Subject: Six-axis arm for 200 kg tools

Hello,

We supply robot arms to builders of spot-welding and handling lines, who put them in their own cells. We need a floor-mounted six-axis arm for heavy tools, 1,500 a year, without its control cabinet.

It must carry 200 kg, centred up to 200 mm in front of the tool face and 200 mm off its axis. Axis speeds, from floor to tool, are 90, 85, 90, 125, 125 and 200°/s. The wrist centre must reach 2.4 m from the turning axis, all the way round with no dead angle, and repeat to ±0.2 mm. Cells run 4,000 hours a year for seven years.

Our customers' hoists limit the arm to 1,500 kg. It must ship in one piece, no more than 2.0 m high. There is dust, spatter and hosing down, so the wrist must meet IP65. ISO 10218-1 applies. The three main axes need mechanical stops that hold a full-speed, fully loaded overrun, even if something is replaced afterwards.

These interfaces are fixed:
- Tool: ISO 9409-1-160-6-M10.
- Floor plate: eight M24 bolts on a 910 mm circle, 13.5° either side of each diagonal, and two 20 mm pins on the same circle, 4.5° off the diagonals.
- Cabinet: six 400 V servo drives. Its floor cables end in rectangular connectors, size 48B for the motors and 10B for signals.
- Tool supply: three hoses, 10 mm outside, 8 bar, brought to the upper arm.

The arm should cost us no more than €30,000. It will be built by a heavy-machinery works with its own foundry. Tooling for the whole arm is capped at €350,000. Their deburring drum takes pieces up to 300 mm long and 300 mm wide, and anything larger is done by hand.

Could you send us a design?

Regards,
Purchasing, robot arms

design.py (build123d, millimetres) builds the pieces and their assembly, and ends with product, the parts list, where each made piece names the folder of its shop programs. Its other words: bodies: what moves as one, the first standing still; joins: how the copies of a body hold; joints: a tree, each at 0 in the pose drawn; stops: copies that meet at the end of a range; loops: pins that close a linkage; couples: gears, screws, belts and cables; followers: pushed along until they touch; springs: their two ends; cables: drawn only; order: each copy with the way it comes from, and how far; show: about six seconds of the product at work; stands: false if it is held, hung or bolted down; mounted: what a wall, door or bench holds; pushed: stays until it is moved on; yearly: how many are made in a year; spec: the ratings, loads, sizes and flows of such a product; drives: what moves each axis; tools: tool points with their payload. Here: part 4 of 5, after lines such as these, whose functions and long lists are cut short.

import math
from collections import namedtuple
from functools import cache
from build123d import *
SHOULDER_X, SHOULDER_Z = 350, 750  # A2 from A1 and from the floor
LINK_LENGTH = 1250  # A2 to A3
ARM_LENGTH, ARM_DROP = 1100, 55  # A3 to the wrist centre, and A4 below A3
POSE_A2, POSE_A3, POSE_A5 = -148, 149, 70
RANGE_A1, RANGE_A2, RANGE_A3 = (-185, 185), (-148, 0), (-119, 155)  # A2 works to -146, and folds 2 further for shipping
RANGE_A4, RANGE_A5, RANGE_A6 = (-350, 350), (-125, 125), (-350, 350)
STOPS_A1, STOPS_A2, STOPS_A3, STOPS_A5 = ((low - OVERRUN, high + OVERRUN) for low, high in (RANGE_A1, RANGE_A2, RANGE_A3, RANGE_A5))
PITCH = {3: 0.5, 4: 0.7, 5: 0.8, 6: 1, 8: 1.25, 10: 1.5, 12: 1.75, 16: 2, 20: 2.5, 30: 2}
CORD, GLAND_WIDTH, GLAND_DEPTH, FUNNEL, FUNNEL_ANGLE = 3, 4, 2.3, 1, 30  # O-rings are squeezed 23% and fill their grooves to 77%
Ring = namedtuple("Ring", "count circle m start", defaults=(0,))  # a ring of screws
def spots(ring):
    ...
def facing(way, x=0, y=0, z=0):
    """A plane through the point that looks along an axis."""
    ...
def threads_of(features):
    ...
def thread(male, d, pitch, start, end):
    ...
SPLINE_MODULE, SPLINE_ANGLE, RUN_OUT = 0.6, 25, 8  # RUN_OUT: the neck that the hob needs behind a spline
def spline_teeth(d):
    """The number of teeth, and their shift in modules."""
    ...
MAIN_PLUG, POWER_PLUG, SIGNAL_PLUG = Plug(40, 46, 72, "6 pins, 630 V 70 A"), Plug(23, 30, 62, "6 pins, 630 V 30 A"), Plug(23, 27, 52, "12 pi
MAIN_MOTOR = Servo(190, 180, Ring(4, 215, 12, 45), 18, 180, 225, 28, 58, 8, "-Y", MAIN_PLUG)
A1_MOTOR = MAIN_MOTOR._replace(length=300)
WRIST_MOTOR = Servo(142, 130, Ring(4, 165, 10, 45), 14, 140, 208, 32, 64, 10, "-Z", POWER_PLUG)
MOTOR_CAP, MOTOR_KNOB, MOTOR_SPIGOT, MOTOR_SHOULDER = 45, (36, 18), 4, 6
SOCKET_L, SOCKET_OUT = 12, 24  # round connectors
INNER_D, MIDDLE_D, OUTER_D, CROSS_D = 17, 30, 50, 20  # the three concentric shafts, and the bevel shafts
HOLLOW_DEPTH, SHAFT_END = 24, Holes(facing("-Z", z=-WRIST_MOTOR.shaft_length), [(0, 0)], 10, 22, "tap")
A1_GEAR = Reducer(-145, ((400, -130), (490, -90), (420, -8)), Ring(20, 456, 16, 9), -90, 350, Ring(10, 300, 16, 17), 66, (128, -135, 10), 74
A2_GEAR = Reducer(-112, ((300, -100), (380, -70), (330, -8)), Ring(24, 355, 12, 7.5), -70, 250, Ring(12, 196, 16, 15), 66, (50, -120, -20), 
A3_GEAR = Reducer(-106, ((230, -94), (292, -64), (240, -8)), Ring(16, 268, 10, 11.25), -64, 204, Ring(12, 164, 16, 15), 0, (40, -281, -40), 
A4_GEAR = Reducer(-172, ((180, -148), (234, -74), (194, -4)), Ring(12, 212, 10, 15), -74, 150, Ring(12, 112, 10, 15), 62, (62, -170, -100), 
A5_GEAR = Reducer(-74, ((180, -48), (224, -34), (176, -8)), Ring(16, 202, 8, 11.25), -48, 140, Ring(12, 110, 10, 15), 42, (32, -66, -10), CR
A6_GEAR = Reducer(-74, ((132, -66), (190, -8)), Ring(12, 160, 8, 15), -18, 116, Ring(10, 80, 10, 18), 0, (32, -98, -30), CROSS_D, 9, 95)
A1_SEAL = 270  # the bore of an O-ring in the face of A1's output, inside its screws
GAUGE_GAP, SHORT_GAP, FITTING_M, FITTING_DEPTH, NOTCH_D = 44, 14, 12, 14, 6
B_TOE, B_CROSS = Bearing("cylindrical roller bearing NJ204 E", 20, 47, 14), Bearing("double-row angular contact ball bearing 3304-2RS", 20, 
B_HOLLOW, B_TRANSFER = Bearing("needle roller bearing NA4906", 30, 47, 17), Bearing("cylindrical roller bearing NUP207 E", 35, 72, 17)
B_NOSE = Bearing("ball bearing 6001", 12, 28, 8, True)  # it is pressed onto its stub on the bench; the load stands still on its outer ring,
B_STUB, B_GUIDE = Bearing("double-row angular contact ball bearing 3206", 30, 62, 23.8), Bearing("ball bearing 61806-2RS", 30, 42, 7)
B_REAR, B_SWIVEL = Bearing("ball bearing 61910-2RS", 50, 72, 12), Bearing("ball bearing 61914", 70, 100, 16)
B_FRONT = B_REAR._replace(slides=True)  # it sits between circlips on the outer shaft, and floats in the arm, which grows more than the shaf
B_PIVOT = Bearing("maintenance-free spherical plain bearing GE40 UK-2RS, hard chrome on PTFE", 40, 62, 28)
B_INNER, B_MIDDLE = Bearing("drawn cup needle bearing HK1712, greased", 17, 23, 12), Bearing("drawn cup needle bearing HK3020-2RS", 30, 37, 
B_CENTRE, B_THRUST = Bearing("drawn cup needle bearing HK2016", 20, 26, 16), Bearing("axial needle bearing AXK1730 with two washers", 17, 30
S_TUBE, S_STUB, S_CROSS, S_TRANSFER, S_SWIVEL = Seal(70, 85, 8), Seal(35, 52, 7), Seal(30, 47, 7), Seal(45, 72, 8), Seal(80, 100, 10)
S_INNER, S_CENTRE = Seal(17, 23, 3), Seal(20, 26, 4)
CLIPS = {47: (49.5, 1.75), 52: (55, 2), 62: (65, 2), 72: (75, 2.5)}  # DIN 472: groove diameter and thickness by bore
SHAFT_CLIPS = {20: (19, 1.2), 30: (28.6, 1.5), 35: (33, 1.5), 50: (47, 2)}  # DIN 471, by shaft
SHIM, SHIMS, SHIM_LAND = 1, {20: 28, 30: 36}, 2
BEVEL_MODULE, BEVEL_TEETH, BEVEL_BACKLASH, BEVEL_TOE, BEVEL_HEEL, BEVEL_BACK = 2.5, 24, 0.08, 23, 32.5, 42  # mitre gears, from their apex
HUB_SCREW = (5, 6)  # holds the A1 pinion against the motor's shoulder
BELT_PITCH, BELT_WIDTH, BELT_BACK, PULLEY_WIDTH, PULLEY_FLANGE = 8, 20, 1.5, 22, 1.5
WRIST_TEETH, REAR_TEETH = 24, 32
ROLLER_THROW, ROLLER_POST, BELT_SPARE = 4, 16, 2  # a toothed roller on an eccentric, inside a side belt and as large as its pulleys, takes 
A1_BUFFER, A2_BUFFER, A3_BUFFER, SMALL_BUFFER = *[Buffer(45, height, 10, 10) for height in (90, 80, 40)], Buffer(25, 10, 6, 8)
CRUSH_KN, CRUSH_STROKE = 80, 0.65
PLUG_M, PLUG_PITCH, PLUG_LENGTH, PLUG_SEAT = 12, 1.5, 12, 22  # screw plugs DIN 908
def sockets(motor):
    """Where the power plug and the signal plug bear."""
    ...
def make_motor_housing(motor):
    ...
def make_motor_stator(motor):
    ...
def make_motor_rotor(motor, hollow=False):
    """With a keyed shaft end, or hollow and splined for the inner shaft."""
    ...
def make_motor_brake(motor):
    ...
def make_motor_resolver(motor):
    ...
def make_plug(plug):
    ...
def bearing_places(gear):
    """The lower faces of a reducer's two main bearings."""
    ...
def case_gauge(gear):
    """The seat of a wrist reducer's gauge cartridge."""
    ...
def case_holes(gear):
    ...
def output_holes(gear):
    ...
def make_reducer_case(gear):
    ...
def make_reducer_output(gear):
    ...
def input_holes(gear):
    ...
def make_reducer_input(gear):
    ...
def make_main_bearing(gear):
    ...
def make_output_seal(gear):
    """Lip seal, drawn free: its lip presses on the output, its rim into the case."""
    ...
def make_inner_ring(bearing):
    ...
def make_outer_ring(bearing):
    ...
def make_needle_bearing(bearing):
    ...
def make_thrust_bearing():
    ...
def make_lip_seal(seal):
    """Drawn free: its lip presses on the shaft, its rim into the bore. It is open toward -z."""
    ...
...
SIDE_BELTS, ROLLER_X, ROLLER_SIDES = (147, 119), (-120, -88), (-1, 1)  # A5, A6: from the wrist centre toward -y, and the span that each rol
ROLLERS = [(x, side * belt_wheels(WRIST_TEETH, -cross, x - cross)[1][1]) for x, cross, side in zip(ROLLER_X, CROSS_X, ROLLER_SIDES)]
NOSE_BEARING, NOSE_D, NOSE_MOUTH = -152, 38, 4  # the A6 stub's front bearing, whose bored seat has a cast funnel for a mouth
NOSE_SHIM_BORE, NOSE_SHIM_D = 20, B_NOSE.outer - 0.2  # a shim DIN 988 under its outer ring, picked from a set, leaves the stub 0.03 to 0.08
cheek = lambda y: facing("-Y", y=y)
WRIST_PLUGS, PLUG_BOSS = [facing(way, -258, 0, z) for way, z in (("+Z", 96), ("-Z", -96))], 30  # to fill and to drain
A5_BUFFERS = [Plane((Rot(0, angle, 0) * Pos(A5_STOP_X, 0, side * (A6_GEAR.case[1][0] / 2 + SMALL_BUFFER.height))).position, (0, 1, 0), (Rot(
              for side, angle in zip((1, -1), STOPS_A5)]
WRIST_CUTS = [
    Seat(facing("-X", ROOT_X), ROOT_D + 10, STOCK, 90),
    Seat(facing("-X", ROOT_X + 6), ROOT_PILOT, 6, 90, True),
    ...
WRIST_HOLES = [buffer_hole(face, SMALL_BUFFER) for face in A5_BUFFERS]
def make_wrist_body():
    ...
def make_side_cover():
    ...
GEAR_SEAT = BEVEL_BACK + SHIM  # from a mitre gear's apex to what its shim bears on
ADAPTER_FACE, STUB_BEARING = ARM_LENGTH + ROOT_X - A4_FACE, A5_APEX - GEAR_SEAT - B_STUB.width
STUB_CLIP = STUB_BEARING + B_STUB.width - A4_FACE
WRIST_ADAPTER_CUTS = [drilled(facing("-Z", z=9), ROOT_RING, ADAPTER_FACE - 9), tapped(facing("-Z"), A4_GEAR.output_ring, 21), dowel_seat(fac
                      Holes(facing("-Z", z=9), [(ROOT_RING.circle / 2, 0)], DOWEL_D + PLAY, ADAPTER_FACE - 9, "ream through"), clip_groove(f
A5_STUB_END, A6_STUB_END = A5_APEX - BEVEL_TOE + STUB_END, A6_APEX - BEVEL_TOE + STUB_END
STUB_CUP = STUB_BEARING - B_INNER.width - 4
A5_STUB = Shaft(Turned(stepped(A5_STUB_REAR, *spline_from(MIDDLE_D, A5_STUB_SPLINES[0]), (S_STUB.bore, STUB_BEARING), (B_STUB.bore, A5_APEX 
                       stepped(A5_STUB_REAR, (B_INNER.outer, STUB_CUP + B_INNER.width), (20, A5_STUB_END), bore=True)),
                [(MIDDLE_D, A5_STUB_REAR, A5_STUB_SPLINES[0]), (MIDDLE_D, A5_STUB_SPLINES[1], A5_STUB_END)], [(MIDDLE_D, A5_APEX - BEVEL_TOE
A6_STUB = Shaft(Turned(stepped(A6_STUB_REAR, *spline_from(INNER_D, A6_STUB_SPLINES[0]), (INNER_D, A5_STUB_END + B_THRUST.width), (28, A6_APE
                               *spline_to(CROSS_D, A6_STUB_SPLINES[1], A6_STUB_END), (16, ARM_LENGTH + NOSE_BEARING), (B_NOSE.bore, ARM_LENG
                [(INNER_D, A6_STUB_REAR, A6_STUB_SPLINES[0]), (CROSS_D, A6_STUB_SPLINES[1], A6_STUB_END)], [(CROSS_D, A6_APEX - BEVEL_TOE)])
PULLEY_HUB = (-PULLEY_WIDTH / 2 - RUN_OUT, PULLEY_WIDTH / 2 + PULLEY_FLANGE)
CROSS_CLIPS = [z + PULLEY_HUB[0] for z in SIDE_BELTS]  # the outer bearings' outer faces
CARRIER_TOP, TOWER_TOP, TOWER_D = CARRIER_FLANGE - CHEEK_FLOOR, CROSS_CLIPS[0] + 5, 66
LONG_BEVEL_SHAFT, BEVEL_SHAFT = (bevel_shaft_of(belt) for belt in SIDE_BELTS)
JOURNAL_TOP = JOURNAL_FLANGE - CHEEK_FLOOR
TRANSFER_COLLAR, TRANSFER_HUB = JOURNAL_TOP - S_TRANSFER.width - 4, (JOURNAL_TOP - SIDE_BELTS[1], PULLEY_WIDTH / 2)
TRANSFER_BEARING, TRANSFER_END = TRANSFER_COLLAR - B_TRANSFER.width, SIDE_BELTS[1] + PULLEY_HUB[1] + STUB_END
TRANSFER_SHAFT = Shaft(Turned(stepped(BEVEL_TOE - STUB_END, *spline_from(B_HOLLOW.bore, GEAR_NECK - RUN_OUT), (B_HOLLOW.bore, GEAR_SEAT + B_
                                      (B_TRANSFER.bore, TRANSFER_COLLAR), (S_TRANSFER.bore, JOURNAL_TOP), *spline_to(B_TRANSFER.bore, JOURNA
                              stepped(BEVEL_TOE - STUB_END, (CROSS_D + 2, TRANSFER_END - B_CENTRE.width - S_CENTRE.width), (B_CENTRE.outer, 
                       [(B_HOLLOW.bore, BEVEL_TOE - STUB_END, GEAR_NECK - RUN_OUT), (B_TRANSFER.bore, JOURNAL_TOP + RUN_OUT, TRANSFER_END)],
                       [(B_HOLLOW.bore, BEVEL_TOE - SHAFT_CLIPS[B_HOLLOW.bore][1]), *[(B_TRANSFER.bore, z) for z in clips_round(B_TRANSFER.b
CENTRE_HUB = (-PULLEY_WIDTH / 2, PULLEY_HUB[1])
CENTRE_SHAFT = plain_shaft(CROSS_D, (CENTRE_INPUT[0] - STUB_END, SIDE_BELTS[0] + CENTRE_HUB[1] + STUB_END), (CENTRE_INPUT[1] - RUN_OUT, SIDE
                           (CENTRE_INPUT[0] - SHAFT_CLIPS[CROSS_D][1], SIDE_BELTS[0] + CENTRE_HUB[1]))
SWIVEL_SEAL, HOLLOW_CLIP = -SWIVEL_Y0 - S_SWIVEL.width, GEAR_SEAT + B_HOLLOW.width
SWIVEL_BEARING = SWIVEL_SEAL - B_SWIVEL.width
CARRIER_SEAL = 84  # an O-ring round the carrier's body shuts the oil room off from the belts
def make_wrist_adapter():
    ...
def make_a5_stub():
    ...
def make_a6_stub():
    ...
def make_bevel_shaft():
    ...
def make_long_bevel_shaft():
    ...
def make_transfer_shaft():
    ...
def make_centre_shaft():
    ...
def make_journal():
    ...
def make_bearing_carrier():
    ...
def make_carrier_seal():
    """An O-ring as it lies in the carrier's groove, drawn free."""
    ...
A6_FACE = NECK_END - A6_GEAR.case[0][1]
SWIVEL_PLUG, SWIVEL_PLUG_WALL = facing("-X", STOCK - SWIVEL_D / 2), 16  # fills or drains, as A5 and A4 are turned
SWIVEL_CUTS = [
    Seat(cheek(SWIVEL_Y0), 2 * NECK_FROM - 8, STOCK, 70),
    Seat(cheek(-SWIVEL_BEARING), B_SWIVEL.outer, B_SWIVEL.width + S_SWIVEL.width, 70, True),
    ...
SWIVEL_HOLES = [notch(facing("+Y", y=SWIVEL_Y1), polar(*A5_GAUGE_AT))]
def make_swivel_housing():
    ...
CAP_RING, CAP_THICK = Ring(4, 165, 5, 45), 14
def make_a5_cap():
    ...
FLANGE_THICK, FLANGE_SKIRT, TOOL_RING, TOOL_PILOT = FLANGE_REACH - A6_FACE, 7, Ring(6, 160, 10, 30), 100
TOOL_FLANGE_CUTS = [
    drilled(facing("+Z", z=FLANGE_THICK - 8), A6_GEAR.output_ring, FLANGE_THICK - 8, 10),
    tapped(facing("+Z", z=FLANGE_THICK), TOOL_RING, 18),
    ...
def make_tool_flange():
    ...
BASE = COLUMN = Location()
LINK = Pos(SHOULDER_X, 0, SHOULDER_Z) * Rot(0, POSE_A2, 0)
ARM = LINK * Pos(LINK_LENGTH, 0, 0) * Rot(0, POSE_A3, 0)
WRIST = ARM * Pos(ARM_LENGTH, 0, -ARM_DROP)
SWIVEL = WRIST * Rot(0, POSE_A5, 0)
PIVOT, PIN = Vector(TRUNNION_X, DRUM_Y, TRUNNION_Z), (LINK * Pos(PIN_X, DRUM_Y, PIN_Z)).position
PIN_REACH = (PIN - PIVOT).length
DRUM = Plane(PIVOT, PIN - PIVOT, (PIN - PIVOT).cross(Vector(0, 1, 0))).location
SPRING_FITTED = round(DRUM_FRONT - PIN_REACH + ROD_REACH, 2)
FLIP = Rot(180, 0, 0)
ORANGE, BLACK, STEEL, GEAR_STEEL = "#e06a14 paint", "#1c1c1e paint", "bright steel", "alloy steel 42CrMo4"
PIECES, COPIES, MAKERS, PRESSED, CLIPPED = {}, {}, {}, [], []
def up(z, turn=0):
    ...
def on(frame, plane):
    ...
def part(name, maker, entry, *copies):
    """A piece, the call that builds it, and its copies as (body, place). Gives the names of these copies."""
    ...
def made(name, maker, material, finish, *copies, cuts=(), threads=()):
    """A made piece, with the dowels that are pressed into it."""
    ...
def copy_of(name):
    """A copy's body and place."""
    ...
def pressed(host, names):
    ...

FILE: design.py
def bought(name, maker, sold_as, material, finish, grams, *copies, **more):
    return part(name, maker, {"bought": sold_as, "material": material, "finish": finish, "grams": grams, **more}, *copies)


def screws(name, m, length, body, face, where):
    # Screws are class 12.9, and go in with locking compound; lids, covers, motor faces and the flat joints of the oil rooms with liquid gasket. Neither is drawn
    return part(name, (make_screw, m, length), {"bought": f"ISO4762 M{m}x{length}", "finish": "blackened steel" if m > 6 else "zinc steel"},
                *[(body, face * Pos(x, y, 0)) for x, y in (spots(where) if isinstance(where, Ring) else where)])


def set_screw(name, m, length, body, frame, hole):
    """A set screw whose tip bears on the shaft, 1 above the end of its hole."""
    part(name, (make_set_screw, m, length), {"bought": f"ISO4026 M{m}x{length}", "finish": "blackened steel"}, (body, on(frame, hole.face) * up(length + 1 - hole.depth)))


def motor(kind, size, sold_as, kg, body, place, rotor_body, rotor_place, screw_length, hollow=False):
    plugs = list(zip(("Power plug" if size.plug == POWER_PLUG else "Main power plug", "Signal plug"), (size.plug, SIGNAL_PLUG), sockets(size)))
    plug_thread = lambda male, plug, face: thread(male, plug.thread, 1.5 if plug == MAIN_PLUG else 1, face.origin, face.origin + face.z_dir * SOCKET_L)
    bought(f"{kind} housing", (make_motor_housing, size), sold_as, "aluminium", BLACK, 250 * kg, (body, place), threads=[plug_thread(True, plug, socket) for _, plug, socket in plugs])
    bought(f"{kind} stator", (make_motor_stator, size), sold_as, "electrical steel", "copper", 400 * kg, (body, place))
    bought(f"{kind} brake", (make_motor_brake, size), sold_as, "steel", "grey steel", 110 * kg, (body, place))
    bought(f"{kind} resolver", (make_motor_resolver, size), sold_as, "steel", STEEL, 10 * kg, (body, place))
    bought("A6 motor rotor" if hollow else f"{kind} rotor", (make_motor_rotor, size, hollow), sold_as, "steel", STEEL, 230 * kg, (rotor_body, rotor_place),
           threads=threads_of([SHAFT_END] * (size == WRIST_MOTOR and not hollow)))
    for name, plug, socket in plugs:
        bought(name, (make_plug, plug), f"keyed round plug M{plug.thread}, {plug.rating}", "brass", "nickel", 380 if plug == MAIN_PLUG else 120, (body, on(place, socket)), threads=[plug_thread(False, plug, Plane.XY)])
    screws(f"{kind} screw", size.screws.m, screw_length, body, place * up(size.flange), size.screws)


def ring_grams(outer, bore, length):
    return round(0.006 * (outer ** 2 - bore ** 2) * length, 1)


def reducer(axis, gear, rating, kg, finish, case, output, sleeve, flange_screw, output_screw=0):
    sold_as = f"cycloidal reducer {axis}, {gear.ratio} to 1, {rating} N m, with main bearings"
    bought(f"{axis} reducer case", (make_reducer_case, gear), sold_as, "alloy steel", finish, 420 * kg, case, threads=threads_of(case_holes(gear)))
    bought(f"{axis} reducer output", (make_reducer_output, gear), sold_as, "alloy steel", STEEL, 470 * kg, output, threads=threads_of(output_holes(gear)))
    bought(f"{axis} reducer input", (make_reducer_input, gear), sold_as, "alloy steel", STEEL, ring_grams(gear.sleeve[0], gear.bore, gear.sleeve[2] - gear.sleeve[1]), sleeve, threads=threads_of(input_holes(gear)))
    bought(f"{axis} reducer bearing", (make_main_bearing, gear), sold_as, "bearing steel", STEEL, ring_grams(gear.output + 2 * gear.bearing, gear.output, 0.8 * gear.bearing), *[(case[0], case[1] * up(z)) for z in bearing_places(gear)])
    bought(f"{axis} reducer seal", (make_output_seal, gear), sold_as, "rubber", "black rubber", 2 * kg, (case[0], case[1] * up(gear.case[-1][1] - 6)))
    if gear in (A4_GEAR, A5_GEAR, A6_GEAR):
        gauge(GAUGE_GAP if gear == A5_GEAR else SHORT_GAP, case[0], on(case[1], case_gauge(gear)))
    screws(f"{axis} flange screw", gear.flange_ring.m, flange_screw, case[0], case[1] * up(gear.heads) * (FLIP if gear == A5_GEAR else up(0)), gear.flange_ring)
    if gear.grip:
        screws(f"{axis} output screw", gear.output_ring.m, output_screw, output[0], output[1] * up(-gear.grip) * FLIP, [(x, -y) for x, y in spots(gear.output_ring)])


def bearing(name, size, shaft, housing, place):
    """Its rings are pressed onto one copy and into another; only a floating bearing's outer ring slides in."""
    grams = ring_grams(size.outer, size.bore, 0.7 * size.width)
    for ring, maker, share, host in (("inner", make_inner_ring, 0.4, shaft), ("outer", make_outer_ring, 0.6, housing)):
        names = bought(f"{name} {ring} ring", (maker, size), size.name, "bearing steel", STEEL, round(share * grams), (copy_of(host)[0], place))
        if not (size.slides and ring == "outer"):
            pressed(host, names)


def needle_bearing(name, size, host, *places):
    pressed(host, bought(name, (make_needle_bearing, size), size.name, "bearing steel", STEEL, ring_grams(size.outer, size.bore, 0.7 * size.width), *[(copy_of(host)[0], p) for p in places]))


def lip_seal(name, size, host, place):
    sold_as = f"rotary shaft seal {size.bore} x {size.outer} x {size.width}, FKM"
    pressed(host, bought(name, (make_lip_seal, size), sold_as, "rubber FKM", "black rubber", ring_grams(size.outer, size.bore, 0.2 * size.width), (copy_of(host)[0], place)))


def grommet(name, hole, cables, host, *places, depth=7):
    sold_as = f"slit sealing grommet {hole} with {len(cables)} holes" if cables else f"push-in edge grommet {hole}"
    pressed(host, bought(name, (make_grommet, hole, cables, depth), sold_as, "rubber EPDM", "black rubber", round(0.0006 * hole ** 2 * depth) if cables else 10, *[(copy_of(host)[0], p) for p in places]))


def pulley(name, teeth, bore, hub, flanged, body, place):
    fit = f"bore {bore}, keyway" if bore == WRIST_MOTOR.shaft else f"involute spline {bore} x {SPLINE_MODULE}"
    return bought(name, (make_pulley, teeth, bore, hub, flanged), f"timing pulley HTD 8M, {teeth} teeth, {fit}" + ", flanges" * flanged, "steel", STEEL,
                  ring_grams(2 * pulley_radius(teeth) - 4, bore, PULLEY_WIDTH) + ring_grams(bore + 10, bore, hub[1] - hub[0] - PULLEY_WIDTH), (body, place))


def belt(name, teeth, span, roller, *copies):
    length = round(belt_length(belt_wheels(teeth, span, roller)))
    bought(name, (make_belt, teeth, span, roller), f"high-torque timing belt HTD 8M HP, {BELT_WIDTH} wide, endless, {length} long", "rubber", "black rubber", round(length / 9), *copies, flexible=True)


def circlip(bore, *copies):
    name = {47: "Journal circlip", 52: "Small circlip", 62: "Large circlip", 72: "Rear circlip"}[bore]
    bought(name, (make_circlip, bore), f"internal circlip DIN472 {bore}", "spring steel", "blackened steel", round(0.002 * bore ** 2 * CLIPS[bore][1], 1), *copies, flexible=True)


def shaft(name, maker, sizes, body, frame, clips=None):
    """A splined shaft with the circlips that snap into its grooves."""
    names = made(name, (maker,), GEAR_STEEL, STEEL, (body, frame))
    for d, z in sizes.clips[:clips]:
        clip = {20: "Shaft circlip", 30: "Wide shaft circlip", 35: "Transfer circlip", 50: "Outer shaft circlip"}[d]
        fitted = bought(clip, (make_shaft_clip, d), f"external circlip DIN471 {d}", "spring steel", "blackened steel", round(0.0025 * d ** 2 * SHAFT_CLIPS[d][1], 1), (body, frame * up(z)), flexible=True)
        CLIPPED.append((fitted[0], names[0]))
    return names[0]


def mitre(bore, host, place):
    """A mitre gear, pressed onto a shaft, with the shim behind it and the one at its toe."""
    (gear, shim), body = ("Mitre gear", "Shim") if bore == CROSS_D else ("Wide mitre gear", "Wide shim"), copy_of(host)[0]
    sold_as = f"mitre gear, module {BEVEL_MODULE}, {BEVEL_TEETH} teeth, hardened and ground, involute spline {bore} x {SPLINE_MODULE}"
    pressed(host, bought(gear, (make_mitre_gear, bore), sold_as, "alloy steel", "grey steel", 300 - 3 * bore, (body, place)))
    bought(shim, (make_washer, bore + 0.1, SHIMS[bore], SHIM), f"shim ring {bore} x {SHIMS[bore]} x {SHIM}, from a set of 0.5 to 1.5", "spring steel", STEEL, ring_grams(SHIMS[bore], bore, SHIM),
           *[(body, place * up(z)) for z in (BEVEL_BACK, BEVEL_TOE)])


def buffers(name, size, body, frame, faces):
    copies, stud = [(body, on(frame, f)) for f in faces], [thread(True, size.m, PITCH[size.m], (0, 0, 0), (0, 0, -size.stud))]
    if size == SMALL_BUFFER:
        bought(name, (make_buffer, size), f"polyurethane stop buffer {size.d} x {size.height} with stud M{size.m}", "polyurethane rubber", "black rubber", 12, *copies, threads=stud)
    else:
        sold_as = f"one-shot crush buffer {size.d} x {size.height} with stud M{size.m}, {CRUSH_KN} kN, {CRUSH_KN * CRUSH_STROKE * size.height:.0f} J"
        bought(name, (make_crush_buffer, size), sold_as, "steel", "blackened steel", 100 + 3 * size.height, *copies, threads=stud)


def flat_plugs(body, frame, faces):
    bought("Screw plug", (make_flat_plug,), f"screw plug DIN908 M{PLUG_M}x{PLUG_PITCH} with captive FKM sealing ring", "steel", ORANGE, 12, *[(body, on(frame, f)) for f in faces],
           threads=[thread(True, PLUG_M, PLUG_PITCH, (0, 0, 0), (0, 0, -PLUG_LENGTH))])


def hose_couplings(body, frame, sheet, where):
    bought("Hose coupling", (make_hose_coupling,), "bulkhead hose coupling M12, 10 bar", "brass", "nickel", 90, *[(body, frame * Pos(x, y, sheet)) for x, y in where], threads=FITTING_THREAD)
    part("Bulkhead nut", (make_thin_nut,), {"bought": "ISO4035 M12", "finish": "zinc steel"}, *[(body, frame * Pos(x, y, -THIN_NUT)) for x, y in where])


def clamps(body, *places):
    bought("Conduit clamp", (make_conduit_clamp,), f"conduit saddle clamp {CONDUIT_D}", "PA6", "black plastic", 100, *[(body, p) for p in places])
    for p in places:
        screws("Clamp screw", 8, 60, body, p * up(CLAMP_GRIP), CLAMP_SCREWS)


def earth_point(body, place):
    """A toothed washer on the bare face, the tag on it, and their screw."""
    bought("Toothed washer", (make_toothed_washer,), "toothed lock washer DIN6797 A 6.4", "spring steel", "zinc steel", 0.3, (body, place))
    bought("Earth tag", (make_earth_tag,), "ring terminal M6, 6 mm2", "copper", "tin", 3, (body, place * up(TOOTHED_WASHER)))
    screws("Earth screw", 6, 10, body, place * up(TOOTHED_WASHER + 1), [(0, 0)])


def gauge(gap, body, place):
    bought("Gauge cartridge" if gap == GAUGE_GAP else "Short gauge cartridge", (make_gauge_cartridge, gap), f"zeroing gauge cartridge M12 with cap and feeler pin {gap}", "steel", "zinc steel", 40,
           (body, place), threads=FITTING_THREAD)


FITTING_THREAD = [thread(True, FITTING_M, PITCH[FITTING_M], (0, 0, 0), (0, 0, 2 - FITTING_DEPTH))]
CAP_SOLD_AS = f"push-in sealing cap {CAP_HOLE}"
MAIN_RATING = "AC servomotor 400 V 6.6 kW 21 A, 26 N m at standstill, 3300 rpm, with 24 V brake, resolver and thermal protector"
A1_RATING = "AC servomotor 400 V 6.9 kW 22 A, 28 N m at standstill, 3000 rpm, with 24 V brake, resolver and thermal protector"

WRIST_RATING = "AC servomotor 400 V 3.2 kW 8 A, 11 N m at standstill, 3300 rpm, with 24 V brake, resolver and thermal protector"

# Base
DATA_BOX, MOTOR_BOX = (face.location for face in BOX_PLACES)
made("Base", (make_base,), "ductile iron", ORANGE, ("base", BASE), cuts=BASE_HOLES)
made("Drag stop", (make_drag_stop,), GEAR_STEEL, "blackened steel", ("drag stop", Pos(DRAG_R, DRAG_Y, TROUGH_FLOOR)))
made("Keeper", (make_keeper,), "structural steel S355", "blackened steel", *[("base", face.location) for face in KEEPERS])
for face in KEEPERS:
    screws("Keeper screw", 10, 30, "base", face.location * up(KEEPER_THICK), KEEPER_SCREWS)
buffers("Long buffer", A1_BUFFER, "base", BASE, A1_BUFFERS)
clamps("base", LOOP_PAD.location)
made("Shroud", (make_shroud,), "steel DC01", "#2a2b2f paint", ("base", BASE))
made("Rear shroud", (make_shroud, True), "steel DC01", "#2a2b2f paint", ("base", up(0, 180)))
for face in SHROUD_SCREWS:
    screws("Shroud screw", 6, 12, "base", face.location, [(0, 0)])
grommet("Hose grommet", HOSE_PORT_D, PORT_HOSES, "Rear shroud-1", HOSE_PORT.location)
made("Data box", (make_data_box,), "aluminium A356", BLACK, ("base", DATA_BOX), cuts=DATA_BOX_CUTS)
made("Connector box", (make_connector_box,), "aluminium A356", BLACK, ("base", MOTOR_BOX), cuts=BOX_CUTS)
made("Data lid", (make_data_lid,), "steel DC01", BLACK, ("base", DATA_BOX * up(BOX_DEPTH)), cuts=DATA_LID_TAPS)
made("Box lid", (make_box_lid,), "steel DC01", BLACK, ("base", MOTOR_BOX * up(BOX_DEPTH)), cuts=LID_TAPS)
bought("Data socket", (make_floor_socket, DATA_SOCKET), "heavy rectangular panel connector 10B, keyed, 6 contacts 50 V 10 A", "aluminium", "grey paint", 220, ("base", DATA_BOX * up(BOX_DEPTH + LID_SHEET)))
bought("Floor socket", (make_floor_socket, MOTOR_SOCKET), "modular heavy rectangular panel connector 48B, keyed, 690 V 70 A: 18 phase, 6 earth and 12 brake contacts", "aluminium", "grey paint", 950,
       ("base", MOTOR_BOX * up(BOX_DEPTH + LID_SHEET)))
grommet("Data grommet", BOX_PORT, PORT_SIGNAL, "Data box-1", on(DATA_BOX, BOX_FLOOR_PORT))
grommet("Port grommet", BOX_PORT, (*PORT_POWER, (0, 0, EARTH_D)), "Connector box-1", on(MOTOR_BOX, BOX_FLOOR_PORT))
for place, socket in ((DATA_BOX, DATA_SOCKET), (MOTOR_BOX, MOTOR_SOCKET)):
    earth_point("base", place * Pos(*EARTH_SPOT, BOX_PAD))
    screws("Box screw", 8, 20, "base", place * up(BOX_PAD), BOX_FIXING)
    screws("Lid screw", 6, 16, "base", place * up(BOX_DEPTH + LID_SHEET), LID_SCREWS)
    screws("Socket screw", 4, 10, "base", place * up(BOX_DEPTH + LID_SHEET + 5), socket_screws(socket))
hose_couplings("base", DATA_BOX * up(BOX_DEPTH), LID_SHEET, INLETS)
BOARD = DATA_BOX * Pos(0, BOARD_Y, BOX_WALL + STANDOFF)
made("Resolver board", (make_resolver_board,), "FR4", "green", ("base", BOARD))
bought("Standoff", (make_standoff,), f"hexagon standoff M4 x {STANDOFF}, male and female", "brass", "nickel", 6, *[("base", BOARD * Pos(x, y, -STANDOFF)) for x, y in BOARD_SCREWS],
       threads=[thread(True, 4, PITCH[4], (0, 0, 0), (0, 0, -7)), thread(False, 4, PITCH[4], (0, 0, STANDOFF), (0, 0, STANDOFF - 10))])
screws("Board screw", 4, 8, "base", BOARD * up(BOARD_THICK), BOARD_SCREWS)

# A1 and the column
A1 = up(A1_FACE)
WHEEL_TURN = Rot(0, 0, A1_MOTOR_ANGLE - 180 / WHEEL_TEETH)
A1_ROTOR = A1_MOTOR_FACE.location * Rot(0, 0, 180)
A1_HOUSING = A1_MOTOR_FACE.location * Rot(0, 0, 90)
reducer("A1", A1_GEAR, 4900, 105, "grey steel", ("base", A1), ("column", A1), ("A1 input", A1 * WHEEL_TURN), 60, 90)
part("A1 seal", (make_o_ring, A1_SEAL), {"bought": f"ORING {A1_SEAL}x{CORD}", "material": "rubber FKM", "finish": "black rubber"}, ("column", A1 * up(CORD / 2 - GLAND_DEPTH)))
made("A1 wheel", (make_a1_wheel,), GEAR_STEEL, STEEL, ("A1 input", up(WHEEL_Z) * WHEEL_TURN))
screws("Wheel screw", 8, 25, "A1 input", up(WHEEL_Z + WHEEL_WIDTH - 11) * WHEEL_TURN, WHEEL_RING)
lip_seal("Tube seal", S_TUBE, "A1 wheel-1", up(WHEEL_Z + WHEEL_SEAL + S_TUBE.width) * FLIP)
made("A1 pinion", (make_a1_pinion,), GEAR_STEEL, STEEL, ("A1 rotor", A1_ROTOR * up(PINION_Z - A1_MOTOR_Z)), cuts=[PINION_HOLE])
set_screw("Hub screw", *HUB_SCREW, *copy_of("A1 pinion-1"), PINION_HOLE)
motor("A1 motor", A1_MOTOR, A1_RATING, 27, "column", A1_HOUSING, "A1 rotor", A1_ROTOR, 35)
made("Column", (make_column,), "ductile iron", ORANGE, ("column", COLUMN), cuts=COLUMN_CUTS + COLUMN_HOLES)
pressed("Column-1", made("Cable tube", (make_cable_tube,), "steel C45", "blackened steel", ("column", up(A1_MOTOR_Z))))
grommet("Harness grommet", TUBE_BORE, (*TUBE_POWER, *TUBE_SIGNAL, *TUBE_HOSES, (0, 0, EARTH_D)), "Cable tube-1", up(A1_MOTOR_Z + TUBE_TOP), depth=24)
grommet("Tube grommet", TUBE_BORE, None, "Cable tube-1", up(A1_MOTOR_Z + TUBE_END) * FLIP)
made("Rear cover", (make_rear_cover,), "steel DC01", BLACK, ("column", REAR_FACE.location))
screws("Rear cover screw", 6, 10, "column", REAR_FACE.location * up(COVER_SHEET), [h[:2] for h in COVER_HOLES])
made("Stop band", (make_stop_band,), "mild steel S235", BLACK, ("column", A2_AXIS("-Y", STOP_Y + 10).location * Rot(0, 0, STOP_FROM)))
for angle in STOP_SCREWS:
    screws("Band screw", 8, 16, "column", cowl_spot(angle, STOP_Y).location * up(STOP_SHEET), [(0, 0)])
made("Stop block", (make_stop_block,), "structural steel S355", BLACK, ("column", BLOCK_PAD.location), cuts=BLOCK_HOLES)
screws("Block screw", 16, 55, "column", BLOCK_PAD.location * up(BLOCK_TOP), BLOCK_SCREWS)
buffers("Buffer", A2_BUFFER, "column", BLOCK_PAD.location, A2_BUFFERS)
for face in FORK_SCREWS:
    part("Fork washer", (make_washer, 17, 30, 3), {"bought": "ISO7089 M16", "finish": "zinc steel"}, ("column", face.location))
    part("Fork screw", (make_screw, 16, 25), {"bought": "ISO4762 M16x25", "finish": "zinc steel"}, ("column", face.location * up(3)))
flat_plugs("column", COLUMN, [*OIL_PLUGS, *FORK_PLUGS, DECK_PLUG])
clamps("column", *[f.location for f in (*CLAMP_LUGS, WALL_CLAMP)])
gauge(GAUGE_GAP, "column", A1_GAUGE.location)
gauge(GAUGE_GAP, "column", on(BLOCK_PAD.location, A2_GAUGE))

# A2 and the link
A2 = A2_AXIS("-Y", A2_FACE_Y).location
A2_BACK = A2_AXIS("+Y", A2_FACE_Y - A2_GEAR.back).location
A2_HOUSING = A2_BACK * up(ADAPTER_THICK, 180)
reducer("A2", A2_GEAR, 5400, 64, ORANGE, ("column", A2), ("link", on(LINK, link_axis("-Y", A2_FACE_Y))), ("A2 rotor", A2), 50, 90)
made("Motor flange", (make_motor_flange,), "aluminium 6061-T6", "aluminium", ("column", A2_BACK), cuts=MOTOR_FLANGE_CUTS)
screws("Motor flange screw", 8, 30, "column", A2_BACK * up(ADAPTER_THICK), ADAPTER_RING)
motor("Main motor", MAIN_MOTOR, MAIN_RATING, 23, "column", A2_HOUSING, "A2 rotor", A2_BACK * up(ADAPTER_THICK), 35)
made("Link", (make_link,), "ductile iron", ORANGE, ("link", LINK), cuts=LINK_CUTS + LINK_HOLES)
bought("Duct saddle", (make_conduit_clamp, True), f"conduit block clamp {CONDUIT_D}", "PA6", "black plastic", 120, *[("link", on(LINK, pad)) for pad in LINK_PADS[:2]])
DUCT = on(LINK, DUCT_FACE) * up(2 * CLAMP_RISE + 4 + DUCT_SHEET)
made("Duct", (make_duct,), "steel DC01", BLACK, ("link", DUCT * Rot(0, 180, 0)))
screws("Duct screw", 8, 90, "link", DUCT, [h[:2] for h in DUCT_HOLES])
clamps("link", *[on(LINK, pad) for pad in (*LINK_PADS[2:], HEAD_CLAMP)])
buffers("Short buffer", A3_BUFFER, "link", LINK, A3_BUFFERS)
earth_point("link", on(LINK, LINK_EARTH))
gauge(GAUGE_GAP, "link", on(LINK, A3_GAUGE))

# Counterbalance
DRUM_AXIS = on(DRUM, facing("+X"))
ROD_AXIS = DRUM_AXIS * up(DRUM_FRONT - SPRING_FITTED)
EYE = on(DRUM, facing("+Y", PIN_REACH))
TRUNNIONS = [on(DRUM, face) for face in DRUM_SIDES]
BRACKET = trunnion_face("-Y", PAD_Y0).location
made("Drum", (make_drum,), "ductile iron", BLACK, ("drum", DRUM), cuts=DRUM_CUTS)
made("Front plate", (make_front_plate,), "structural steel S355", BLACK, ("drum", DRUM_AXIS * up(DRUM_FRONT)))
made("Rear plate", (make_rear_plate,), "structural steel S355", BLACK, ("drum", DRUM_AXIS * up(DRUM_REAR) * FLIP), cuts=REAR_PLATE_CUTS)
screws("Front plate screw", 12, 35, "drum", DRUM_AXIS * up(DRUM_FRONT + FRONT_PLATE), DRUM_RING)
screws("Rear plate screw", 12, 30, "drum", DRUM_AXIS * up(DRUM_REAR - REAR_PLATE) * FLIP, DRUM_RING)
made("Drum cover", (make_drum_cover,), "steel DC01", BLACK, ("drum", DRUM_AXIS * up(DRUM_REAR - REAR_PLATE) * FLIP))
screws("Jack hole screw", 12, 16, "drum", DRUM_AXIS * up(DRUM_REAR - REAR_PLATE - DRUM_COVER_SHEET) * FLIP, JACK_RING)
pressed("Front plate-1", bought("Guide bush", (make_guide_bush,), "flanged self-lubricating bronze bush with graphite plugs and wiper, 45 x 55 x 50", "bronze", "bronze", 330, ("drum", DRUM_AXIS * up(DRUM_FRONT + FRONT_PLATE))))
made("Trunnion", (make_trunnion,), GEAR_STEEL, "blackened steel", *[("drum", p) for p in TRUNNIONS])
for place in TRUNNIONS:
    screws("Trunnion screw", 10, 20, "drum", place * up(TRUNNION_THICK - 10), TRUNNION_SCREWS)
made("Spring seat", (make_spring_seat,), "steel C45", "blackened steel", ("drum", DRUM_AXIS * up(DRUM_FRONT) * FLIP))
pressed("Spring seat-1", made("Guide tube", (make_guide_tube,), "acetal (POM)", "white plastic", ("drum", DRUM_AXIS * up(DRUM_FRONT - INNER_SEAT) * FLIP)))
for name, spring in SPRINGS.items():
    made(name, (make_spring, name), "spring steel", "blackened steel", ("drum", ROD_AXIS * up(spring.seat)))
made("Rod", (make_rod,), "hardened shaft steel", "blackened steel", ("rod", ROD_AXIS), threads=[thread(True, ROD_THREAD, PITCH[ROD_THREAD], (0, 0, a), (0, 0, b)) for a, b in ROD_THREADS])
made("Spring plate", (make_spring_plate,), "steel C45", "blackened steel", ("rod", ROD_AXIS))
bought("Rod nut", (make_rod_nut,), "self-locking hexagon nut M30x2", "steel", "zinc steel", 220, ("rod", ROD_AXIS * up(NUT_SEAT - NUT_HEIGHT)),
       threads=[thread(False, ROD_THREAD, PITCH[ROD_THREAD], (0, 0, 0), (0, 0, NUT_HEIGHT))])
made("Rod eye", (make_rod_eye,), "structural steel S355", "blackened steel", ("rod", EYE), cuts=EYE_CUTS + [EYE_LOCK])
set_screw("Eye lock screw", 6, 8, "rod", EYE, EYE_LOCK)
pressed("Link-1", made("Crank pin", (make_crank_pin,), GEAR_STEEL, "blackened steel", ("link", on(LINK, link_axis("-Y", PIN_END, PIN_X, PIN_Z))), cuts=[PULLER_HOLE]))
made("Pin spacer", (make_pin_spacer,), "steel C45", "blackened steel", ("link", on(LINK, link_axis("-Y", FORK_Y, PIN_X, PIN_Z))))
set_screw("Pin lock screw", 10, 20, "link", LINK, PIN_LOCK)
made("Pivot bracket", (make_pivot_bracket,), "structural steel S355", ORANGE, ("column", BRACKET), cuts=BRACKET_CUTS + [BRACKET_HOLE])
for k, housing in enumerate(("Column-1", "Pivot bracket-1")):
    bearing("Pivot bearing", B_PIVOT, f"Trunnion-{k + 1}", housing, TRUNNIONS[k] * up(TRUNNION_SHOULDER))
bearing("Pivot bearing", B_PIVOT, "Crank pin-1", "Rod eye-1", EYE * up(-B_PIVOT.width / 2))
screws("Bracket screw", 16, 60, "column", facing("-Z", z=BRACKET_HEADS).location, [(x, -BRACKET_Y) for x in BRACKET_SCREWS])
pressed("Pivot bracket-1", bought("Sealing cap", (make_sealing_cap,), CAP_SOLD_AS, "rubber NBR", "black rubber", 18, ("column", BRACKET)))

# A3 and the arm
A3 = on(ARM, facing("-Y", y=HEAD_Y - 4))
A3_OUTPUT = on(LINK, link_axis("-Y", HEAD_Y - 4, LINK_LENGTH))
A3_MOTOR = on(ARM, facing("+Y", y=ARM_MOTOR_Y))
A3_HOUSING = A3_MOTOR * Rot(0, 0, 180)
reducer("A3", A3_GEAR, 4400, 42, ORANGE, ("arm", A3), ("link", A3_OUTPUT), ("A3 rotor", A3), 50)
screws("A3 output screw", 16, 50, "link", on(LINK, link_axis("-Y", CUP_FLOOR, LINK_LENGTH)), A3_GEAR.output_ring)
made("Arm", (make_arm,), "aluminium A356", ORANGE, ("arm", ARM), cuts=ARM_CUTS + ARM_HOLES)
motor("Main motor", MAIN_MOTOR, MAIN_RATING, 23, "arm", A3_HOUSING, "A3 rotor", A3_MOTOR, 35)
clamps("arm", *[on(ARM, face) for face in ARM_CLAMPS])
bought("Cable clip", (make_cable_clip,), "cushioned cable clip 53 with stud M8", "steel", "zinc steel", 90, ("arm", on(ARM, CLIP_FACE)), threads=[thread(True, 8, PITCH[8], (0, 0, 0), (0, 0, -12))])
INTERFACE = on(ARM, Plane(INTERFACE_PAD.origin, (0, 0, -1), (1, 0, 0)))
made("Interface plate", (make_interface_plate,), "structural steel S355", "zinc steel", ("arm", INTERFACE))
screws("Interface screw", 8, 16, "arm", on(ARM, INTERFACE_PAD) * up(INTERFACE_SHEET), INTERFACE_SCREWS)
hose_couplings("arm", INTERFACE, INTERFACE_SHEET, OUTLETS)
pressed("Interface plate-1", bought("Dummy plug", (make_dummy_plug,), f"push-in dummy cap {CAP_HOLE}", "rubber NBR", "black rubber", 45, ("arm", INTERFACE * Pos(*SPARE_SOCKET, 0) * FLIP)))
pressed("Arm-1", bought("Sealing cap", (make_sealing_cap,), CAP_SOLD_AS, "rubber NBR", "black rubber", 18, ("arm", on(ARM, ACCESS_FACE))))

# Wrist motors and the three concentric shafts
SHAFT = on(ARM, a4_axis("+X", 0))
GEARED = SHAFT * Rot(0, 0, 180 / BEVEL_TEETH)  # half a tooth on, to mesh
A4_ROTOR, A5_ROTOR, A6_ROTOR = on(ARM, WRIST_MOTOR_FACES[0]), on(ARM, WRIST_MOTOR_FACES[1]), GEARED * up(ARM_REAR) * FLIP
for face, body, rotor in zip(WRIST_MOTOR_FACES, ("A4 rotor", "A5 rotor", "A6 shaft"), (A4_ROTOR, A5_ROTOR, A6_ROTOR)):
    motor("Wrist motor", WRIST_MOTOR, WRIST_RATING, 11, "arm", on(ARM, face) * Rot(0, 0, 180), body, rotor, 30, hollow=rotor is A6_ROTOR)
for axis, rotor, x, way, turn in zip(("A4", "A5"), (A4_ROTOR, A5_ROTOR), REAR_BELTS, (up(0), FLIP), (90, -90)):
    tip = rotor * up(MOTOR_HUB[0] - MOTOR_HUB[1] - MOTOR_SHOULDER) * FLIP
    pulley(f"{axis} motor pulley", REAR_TEETH, WRIST_MOTOR.shaft, MOTOR_HUB, True, f"{axis} rotor", rotor * up(ARM_REAR - x) * way)
    bought("End washer", (make_end_washer,), "shaft end washer 11 x 44 x 5", "steel", "zinc steel", 55, (f"{axis} rotor", tip))
    screws("End screw", SHAFT_END.d, 25, f"{axis} rotor", tip * up(5), [(0, 0)])
    belt("Rear belt", REAR_TEETH, MOTOR_ROW, None, ("arm", SHAFT * up(x, turn)))

shaft("Outer shaft", make_outer_shaft, OUTER_SHAFT, "A4 shaft", SHAFT)
shaft("Middle shaft", make_middle_shaft, MIDDLE_SHAFT, "A5 shaft", GEARED)
shaft("Inner shaft", make_inner_shaft, INNER_SHAFT, "A6 shaft", GEARED)
pressed("Outer shaft-1", pulley("Outer shaft pulley", REAR_TEETH, OUTER_D, (-PULLEY_WIDTH / 2, BULKHEAD - REAR_BELTS[0]), False, "A4 shaft", SHAFT * up(REAR_BELTS[0])))
pressed("Middle shaft-1", pulley("Middle shaft pulley", REAR_TEETH, MIDDLE_D, (-PULLEY_WIDTH / 2, PULLEY_WIDTH / 2), False, "A5 shaft",
                                 GEARED * up(REAR_BELTS[1], 24 * 360 / spline_teeth(MIDDLE_D)[0])))  # 24 splines on, its teeth meet the belt's
bearing("Rear bearing", B_REAR, "Outer shaft-1", "Arm-1", SHAFT * up(BULKHEAD))
bearing("Front bearing", B_FRONT, "Outer shaft-1", "Arm-1", SHAFT * up(FRONT_WEB))
circlip(B_REAR.outer, ("arm", SHAFT * up(BULKHEAD) * FLIP))
needle_bearing("Middle needle bearing", B_MIDDLE, "Outer shaft-1", SHAFT * up(OUTER_ENDS[0]))
bearing("Guide bearing", B_GUIDE, "Middle shaft-1", "Outer shaft-1", SHAFT * up(OUTER_ENDS[1] - B_GUIDE.width))
needle_bearing("Inner needle bearing", B_INNER, "Middle shaft-1", SHAFT * up(MIDDLE_ENDS[0] + CUP_DEPTH - B_INNER.width), SHAFT * up(MIDDLE_ENDS[1] - CUP_DEPTH))
for name, d, outside, through, body, end, stub in (("Coupling", INNER_D, 23, 12, "A6 shaft", INNER_ENDS[1], A6_STUB_REAR), ("Wide coupling", MIDDLE_D, 38, 25, "A5 shaft", MIDDLE_ENDS[1], A5_STUB_REAR)):
    bought(name, (make_coupling, d, outside, stub - end, through), f"sleeve with involute spline {d} x {SPLINE_MODULE}, {stub - end + 2 * SLEEVE_GRIP} long", "alloy steel", "blackened steel",
           ring_grams(outside, d - 2, stub - end + 2 * SLEEVE_GRIP), (body, GEARED * up(end)))

# A4 and the wrist body
A4, ACROSS = SHAFT * up(A4_FACE), on(WRIST, cheek(0))
CROSS = [ACROSS * Pos(x, 0, 0) for x in CROSS_X]
reducer("A4", A4_GEAR, 1600, 24, ORANGE, ("arm", A4), ("wrist", A4), ("A4 shaft", A4), 90, 80)
made("Wrist adapter", (make_wrist_adapter,), "steel C45", ORANGE, ("wrist", A4), cuts=WRIST_ADAPTER_CUTS)
screws("Root screw", 8, 30, "wrist", A4 * up(9) * FLIP, ROOT_RING)
made("Wrist body", (make_wrist_body,), "aluminium A356", ORANGE, ("wrist", WRIST), cuts=WRIST_CUTS + WRIST_HOLES)
flat_plugs("wrist", WRIST, WRIST_PLUGS)
buffers("Small buffer", SMALL_BUFFER, "wrist", WRIST, A5_BUFFERS)
shaft("A5 stub", make_a5_stub, A5_STUB, "A5 shaft", GEARED)
shaft("A6 stub", make_a6_stub, A6_STUB, "A6 shaft", GEARED)
mitre(MIDDLE_D, "A5 stub-1", GEARED * up(A5_APEX) * FLIP)
mitre(CROSS_D, "A6 stub-1", GEARED * up(A6_APEX) * FLIP)
bearing("Stub bearing", B_STUB, "A5 stub-1", "Wrist adapter-1", SHAFT * up(STUB_BEARING))
circlip(B_STUB.outer, ("wrist", A4 * up(STUB_CLIP)))
lip_seal("Stub seal", S_STUB, "Wrist adapter-1", A4 * up(S_STUB.width) * FLIP)
needle_bearing("Inner needle bearing", B_INNER, "A5 stub-1", SHAFT * up(STUB_CUP))
lip_seal("Inner seal", S_INNER, "A5 stub-1", SHAFT * up(STUB_CUP) * FLIP)
bought("Thrust bearing", (make_thrust_bearing,), B_THRUST.name, "bearing steel", STEEL, 12, ("A6 shaft", SHAFT * up(A5_STUB_END + B_THRUST.width) * FLIP))
bearing("Nose bearing", B_NOSE, "A6 stub-1", "Wrist body-1", SHAFT * up(ARM_LENGTH + NOSE_BEARING))
bought("Nose shim", (make_washer, NOSE_SHIM_BORE, NOSE_SHIM_D, SHIM), f"shim ring {NOSE_SHIM_BORE} x {B_NOSE.outer} x {SHIM}, from a set of 0.5 to 1.5", "spring steel", STEEL,
       ring_grams(NOSE_SHIM_D, NOSE_SHIM_BORE, SHIM), ("wrist", SHAFT * up(ARM_LENGTH + NOSE_BEARING + B_NOSE.width)))
made("Bearing carrier", (make_bearing_carrier,), "aluminium 6061-T6", "aluminium", ("wrist", ACROSS))
bought("Carrier seal", (make_carrier_seal,), f"O-ring 106 x {CORD}, FKM", "rubber FKM", "black rubber", 4.5, ("wrist", ACROSS * up(CARRIER_SEAL)))
screws("Carrier screw", 6, 16, "wrist", ACROSS * up(CARRIER_TOP), CARRIER_SCREWS)
made("Swivel housing", (make_swivel_housing,), "aluminium A356", ORANGE, ("swivel", SWIVEL), cuts=SWIVEL_CUTS + SWIVEL_HOLES)
A6_SHAFT = on(SWIVEL, facing("+X")) * Rot(0, 0, -(POSE_A5 % (360 / BEVEL_TEETH)) - 180 / BEVEL_TEETH)
for name, maker, sizes, clips, body, housing, frame, clip in (
        ("Long bevel shaft", make_long_bevel_shaft, LONG_BEVEL_SHAFT, 2, "A5 cross", "Bearing carrier-1", CROSS[0], CROSS_CLIPS[0]),
        ("Bevel shaft", make_bevel_shaft, BEVEL_SHAFT, 2, "A6 cross", "Bearing carrier-1", CROSS[1], CROSS_CLIPS[1]),
        ("Bevel shaft", make_bevel_shaft, BEVEL_SHAFT, 1, "A6 input", "Swivel housing-1", A6_SHAFT, CROSS_CLIPS[1])):
    copy = shaft(name, maker, sizes, body, frame, clips)
    mitre(CROSS_D, copy, frame)
    bearing("Gear bearing", B_TOE, copy, housing, frame * up(GEAR_SEAT))
    lip_seal("Bevel shaft seal", S_CROSS, housing, frame * up(clip - B_CROSS.width - S_CROSS.width - 2))
    bearing("Bevel shaft bearing", B_CROSS, copy, housing, frame * up(clip - B_CROSS.width))
    circlip(B_CROSS.outer, (copy_of(housing)[0], frame * up(clip)))
for axis, host, frame, x, z, (roller_x, roller_y), side, length in zip(("A5", "A6"), ("Long bevel shaft-1", "Bevel shaft-1"), CROSS, CROSS_X, SIDE_BELTS, ROLLERS, ROLLER_SIDES, (65, 35)):
    foot, height = ACROSS * Pos(roller_x, roller_y, -CHEEK_FLOOR), z + CHEEK_FLOOR
    sold_as = f"eccentric tension roller HTD 8M, {WRIST_TEETH} teeth, with sealed ball bearings, {height} high"
    pressed(host, pulley("Cross pulley", WRIST_TEETH, CROSS_D, PULLEY_HUB, True, f"{axis} cross", frame * up(z)))
    belt(f"{axis} belt", WRIST_TEETH, -x, roller_x - x, ("wrist", frame * up(z) * (FLIP if side < 0 else up(0))))
    bought(f"{axis} roller hub", (make_roller_hub, height), sold_as, "steel", "zinc steel", 100 + 1.5 * height, ("wrist", foot))
    bought(f"{axis} roller", (make_roller,), sold_as, "aluminium", "aluminium", 120, (f"{axis} roller", foot * up(height, side * roller_turn(WRIST_TEETH, -x, roller_x - x))))
    screws(f"{axis} roller screw", 8, length, "wrist", foot * up(height + 3), [(-ROLLER_THROW, 0)])
made("Side cover", (make_side_cover,), "aluminium A356", ORANGE, ("wrist", ACROSS * up(-CHEEK_Y)))
screws("Side cover screw", 5, 16, "wrist", ACROSS * up(COVER_GRIP - CHEEK_Y), SIDE_SCREWS)

# A5 and the swivel housing
A5 = on(WRIST, cheek(A5_FACE))
made("Journal", (make_journal,), "steel C45", STEEL, ("wrist", ACROSS))
screws("Journal screw", 6, 16, "wrist", ACROSS * up(JOURNAL_TOP), JOURNAL_RING)
shaft("Transfer shaft", make_transfer_shaft, TRANSFER_SHAFT, "A6 transfer", ACROSS)
mitre(MIDDLE_D, "Transfer shaft-1", ACROSS)
bearing("Hollow shaft bearing", B_HOLLOW, "Transfer shaft-1", "Journal-1", ACROSS * up(GEAR_SEAT))
circlip(B_HOLLOW.outer, ("wrist", ACROSS * up(HOLLOW_CLIP)))
lip_seal("Transfer seal", S_TRANSFER, "Journal-1", ACROSS * up(JOURNAL_TOP - S_TRANSFER.width))
bearing("Transfer bearing", B_TRANSFER, "Transfer shaft-1", "Journal-1", ACROSS * up(TRANSFER_BEARING))
circlip(B_TRANSFER.outer, ("wrist", ACROSS * up(TRANSFER_COLLAR)))
pressed("Transfer shaft-1", pulley("Transfer pulley", WRIST_TEETH, B_TRANSFER.bore, TRANSFER_HUB, False, "A6 transfer", ACROSS * up(SIDE_BELTS[1])))
needle_bearing("Centre needle bearing", B_CENTRE, "Transfer shaft-1", ACROSS * up(TRANSFER_END - S_CENTRE.width - B_CENTRE.width))
lip_seal("Centre seal", S_CENTRE, "Transfer shaft-1", ACROSS * up(TRANSFER_END - S_CENTRE.width))
bearing("Swivel bearing", B_SWIVEL, "Journal-1", "Swivel housing-1", ACROSS * up(SWIVEL_BEARING))
lip_seal("Swivel seal", S_SWIVEL, "Swivel housing-1", ACROSS * up(SWIVEL_SEAL))
flat_plugs("swivel", SWIVEL, [SWIVEL_PLUG])
shaft("Centre shaft", make_centre_shaft, CENTRE_SHAFT, "A5 input", ACROSS)
pressed("Centre shaft-1", pulley("Centre pulley", WRIST_TEETH, CROSS_D, CENTRE_HUB, False, "A5 input", ACROSS * up(SIDE_BELTS[0])))
reducer("A5", A5_GEAR, 1600, 13, ORANGE, ("wrist", A5), ("swivel", on(SWIVEL, cheek(A5_FACE))), ("A5 input", A5), 30, 60)
made("A5 cap", (make_a5_cap,), "aluminium 6061-T6", "#3c4046 paint", ("wrist", A5 * up(A5_GEAR.back) * FLIP))
screws("Cap screw", 5, 16, "wrist", A5 * up(A5_GEAR.back + 8 - CAP_THICK) * FLIP, CAP_RING)

# A6
A6 = on(SWIVEL, facing("+X", A6_FACE))
reducer("A6", A6_GEAR, 1000, 12, ORANGE, ("swivel", A6), ("flange", A6), ("A6 input", A6_SHAFT * up(A6_FACE)), 60)
made("Tool flange", (make_tool_flange,), GEAR_STEEL, "blackened steel", ("flange", A6), cuts=TOOL_FLANGE_CUTS)
screws("A6 output screw", 10, 20, "flange", A6 * up(FLANGE_THICK - 18), A6_GEAR.output_ring)


def copies(name):
    maker, *sizes = MAKERS[name]
    piece = maker(*sizes)
    return [place * piece for _, place in COPIES[name]]


def at(frame, x=0, y=0, z=0):
    return list((frame * Pos(x, y, z)).position)

def along(frame, x=0, y=0, z=1):
    return list((frame * Pos(x, y, z)).position - frame.position)


def every(name, *numbers):
    return [f"{name}-{k}" for k in numbers or range(1, len(COPIES[name]) + 1)]


def hinge(name, carrier, moves, frame, travel=None, pose=0):
    return {"name": name, "type": "hinge", "on": carrier, "moves": moves, "at": at(frame), "axis": along(frame), **({"range": [a - pose for a in travel]} if travel else {})}


def spindle(name, carrier, frame):
    return hinge(name, carrier, name, frame)


BODIES = {}
for name, listed in COPIES.items():
    for copy, (body, _) in zip(every(name), listed):
        BODIES.setdefault(body, []).append(copy)

SIDEWAYS = facing("+Y").location
pin_reach = lambda a2: ((Pos(SHOULDER_X, 0, SHOULDER_Z) * Rot(0, a2, 0) * Pos(PIN_X, DRUM_Y, PIN_Z)).position - PIVOT).length
ROD_TRAVEL = [math.floor(pin_reach(-90) - PIN_REACH), math.ceil(pin_reach(STOPS_A2[1]) - PIN_REACH)]  # what the link's range gives it
JOINTS = [
    hinge("A1", "base", "column", A1, RANGE_A1),  # at its ends the column has pushed the drag stop to within 5 of a buffer
    hinge("A2", "column", "link", LINK * SIDEWAYS, STOPS_A2, POSE_A2),
    hinge("A3", "link", "arm", ARM * SIDEWAYS, STOPS_A3, POSE_A3),
    hinge("A4", "arm", "wrist", A4, RANGE_A4),
    hinge("A5", "wrist", "swivel", WRIST * SIDEWAYS, STOPS_A5, POSE_A5),
    hinge("A6", "swivel", "flange", A6, RANGE_A6),
    spindle("drum", "column", DRUM * SIDEWAYS),
    {"name": "rod", "type": "slide", "on": "drum", "moves": "rod", "at": at(ROD_AXIS), "axis": along(ROD_AXIS), "range": ROD_TRAVEL},
    {"name": "drag stop", "type": "slide", "on": "base", "moves": "drag stop", "at": [DRAG_R, DRAG_Y, TROUGH_FLOOR], "axis": [0, 1, 0], "range": [-DRAG_TRAVEL - DRAG_Y, DRAG_TRAVEL - DRAG_Y]},
    spindle("A1 input", "column", A1), spindle("A1 rotor", "column", A1_ROTOR), spindle("A2 rotor", "column", A2_BACK), spindle("A3 rotor", "arm", A3_MOTOR),
    # The A5 and A6 shafts run in the arm and the wrist at once, and the transfer shaft in the wrist's journal. Each is counted
    # from the link whose gear it drives, so that one ratio holds for it
    spindle("A4 shaft", "arm", SHAFT), spindle("A4 rotor", "arm", A4_ROTOR * FLIP),
    spindle("A5 input", "wrist", ACROSS), spindle("A5 cross", "wrist", CROSS[0]), spindle("A5 shaft", "wrist", A4), spindle("A5 rotor", "arm", A5_ROTOR * FLIP),
    spindle("A6 input", "swivel", A6_SHAFT), spindle("A6 transfer", "swivel", ACROSS), spindle("A6 cross", "wrist", CROSS[1]), spindle("A6 shaft", "wrist", A4),
    *[spindle(f"{axis} roller", "wrist", copy_of(f"{axis} roller-1")[1]) for axis in ("A5", "A6")],
]
STOPS = [{"joint": joint, "at": end - pose, "between": [a, b]} for joint, ends, pose, a, others in (
    ("drag stop", (-DRAG_TRAVEL, DRAG_TRAVEL), DRAG_Y, "Drag stop-1", every("Long buffer")),
    ("A2", STOPS_A2, POSE_A2, "Link-1", every("Buffer")), ("A3", STOPS_A3, POSE_A3, "Arm-1", every("Short buffer")),
    ("A5", STOPS_A5, POSE_A5, "A6 reducer case-1", every("Small buffer"))) for end, b in zip(ends, others)]


def through_reducer(follows, axis, gear):
    return {"follows": follows, "drive": axis, "ratio": -gear.ratio, "between": [f"{axis} reducer input-1", f"{axis} reducer output-1"], "unit": True}


# Turning A4 also drags A5 and A6, and A5 drags A6, by one part in their ratios; the controller takes this out. A couple has one drive
COUPLES = [
    through_reducer("A1 input", "A1", A1_GEAR),
    {"follows": "A1 rotor", "drive": "A1 input", "ratio": -WHEEL_TEETH / PINION_TEETH, "between": ["A1 pinion-1", "A1 wheel-1"]},
    through_reducer("A2 rotor", "A2", A2_GEAR),
    through_reducer("A3 rotor", "A3", A3_GEAR),
    through_reducer("A4 shaft", "A4", A4_GEAR),
    {"follows": "A4 rotor", "drive": "A4 shaft", "between": ["A4 motor pulley-1", "Outer shaft pulley-1"], "belt": "Rear belt-1"},
    through_reducer("A5 input", "A5", A5_GEAR),
    {"follows": "A5 cross", "drive": "A5 input", "between": ["Cross pulley-1", "Centre pulley-1"], "belt": "A5 belt-1"},
    {"follows": "A5 shaft", "drive": "A5 cross", "ratio": 1, "between": ["Wide mitre gear-1", "Mitre gear-2"]},
    {"follows": "A5 rotor", "drive": "A5 shaft", "between": ["A5 motor pulley-1", "Middle shaft pulley-1"], "belt": "Rear belt-2"},
    through_reducer("A6 input", "A6", A6_GEAR),
    {"follows": "A6 transfer", "drive": "A6 input", "ratio": -1, "between": ["Wide mitre gear-2", "Mitre gear-4"]},
    {"follows": "A6 cross", "drive": "A6 transfer", "between": ["Cross pulley-2", "Transfer pulley-1"], "belt": "A6 belt-1"},
    {"follows": "A6 shaft", "drive": "A6 cross", "ratio": 1, "between": ["Mitre gear-1", "Mitre gear-3"]},
    *[{"follows": f"{axis} roller", "drive": f"{axis} cross", "between": [f"{axis} roller-1", f"Cross pulley-{k}"], "belt": f"{axis} belt-1"} for k, axis in enumerate(("A5", "A6"), 1)],
]


def put(name, *numbers, way=None, travel=150):
    """Copies come in along their own z (or along way, in their own frame)."""
    first = COPIES[name][numbers[0] - 1 if numbers else 0][1]
    return {"put": every(name, *numbers), "from": along(first, *(way or (0, 0, 1))), "travel": travel}


def each(name, *numbers, **how):
    return [put(name, k, **how) for k in numbers or range(1, len(COPIES[name]) + 1)]


def together(names, direction, travel):
    return {"put": names, "from": list(direction), "travel": travel}


def group(name, steps, direction, travel):
    return [{"group": name, "steps": steps}, together([f"@{name}"], direction, travel)]


def dowels(host, *which):
    """The steps that press a piece's dowels in."""
    numbers = [int(copy.split("-")[1]) for copy, into in PRESSED if into == f"{host}-1" and copy.startswith("Dowel")]
    return each("Dowel", *[numbers[k] for k in which] or numbers, travel=14)


def motor_unit(kind, k, rotor=None):
    return [f"{kind} {piece}-{k}" for piece in ("housing", "stator", "brake", "resolver")] + [rotor or f"{kind} rotor-{k}"]


def reducer_unit(axis):
    return [copy for piece in ("case", "output", "input", "bearing", "seal") for copy in every(f"{axis} reducer {piece}")]


def rings(name, k=1, sense=1, travel=60):
    """Both rings of a bearing, along its own z or against it."""
    return together([f"{name} inner ring-{k}", f"{name} outer ring-{k}"], along(COPIES[f"{name} inner ring"][k - 1][1], z=sense), travel)


def bevel_shaft(k, name, copy):
    """A bevel shaft goes into its bore with its bearings and its seal."""
    return [rings("Gear bearing", k, travel=120), put("Bevel shaft seal", k), put(name, copy), rings("Bevel shaft bearing", k), put("Small circlip", k, travel=60)]


def gear_stack(gear, shim, k, clip):
    """The shim behind mitre gear k, the gear, the shim at its toe and a circlip, each as (name, number)."""
    return (shim, 2 * k - 1), (gear, k), (shim, 2 * k), clip


def geared(gear, shim, k, clip, travel=40):
    """They go onto their spline."""
    return [together(every(*item), along(COPIES[gear][k - 1][1], z=-1), travel) for item in gear_stack(gear, shim, k, clip)]


def earthed(*numbers):
    return [put(name, *numbers) for name in ("Toothed washer", "Earth tag", "Earth screw")]


def threaded(name, k=1):
    return {"put": every(name, k), "in_place": "threaded"}


UP, DOWN, LEFT, RIGHT = (0, 0, 1), (0, 0, -1), (0, 1, 0), (0, -1, 0)
BACK = (0, 0, -1)  # against a copy's own z
FORWARD, REARWARD = along(SHAFT), along(SHAFT, z=-1)
scaled = lambda direction, length: [length * v for v in direction]

sideways = lambda *item: {"put": every(*item), "path": [along(SWIVEL, -26, 0, 0), scaled(RIGHT, 130)]}

# Each belt is threaded over its pulleys while it is slack, with its motor slid inward or its roller not yet in, and is then tensioned
# The springs are shut in under a press, and jacking screws in the rear plate hold them until the eye is pinned to the link; neither is a step
ORDER = [
    *group("base and column", [
        put("Base"), *dowels("Base"), put("Conduit clamp", 1, travel=120), put("Clamp screw", 1, 2, travel=120), *each("Long buffer", travel=14),
        {"put": every("Drag stop"), "path": [[0, -DRAG_Y, 0], scaled(UP, 150)]}, put("Keeper"), put("Keeper screw"),
        together(reducer_unit("A1"), UP, 200), put("A1 flange screw"), put("A1 seal"), put("A1 wheel"), put("Wheel screw"), put("Tube seal", way=BACK),
        *group("column", [put("Column"), *dowels("Column")], UP, 200), put("A1 output screw", travel=300), put("Cable tube", travel=700), put("Tube grommet", travel=20), put("Harness grommet", travel=40)], UP, 100),
    *[put(half, way=(1, 0, 0), travel=520) for half in ("Rear shroud", "Shroud")], *each("Shroud screw", travel=30), put("Hose grommet", travel=20),
    put("Conduit clamp", 4, travel=45), {"put": every("Clamp screw", 7, 8), "path": [scaled(LEFT, 95), [-160, 0, 0], scaled(UP, 500)]},
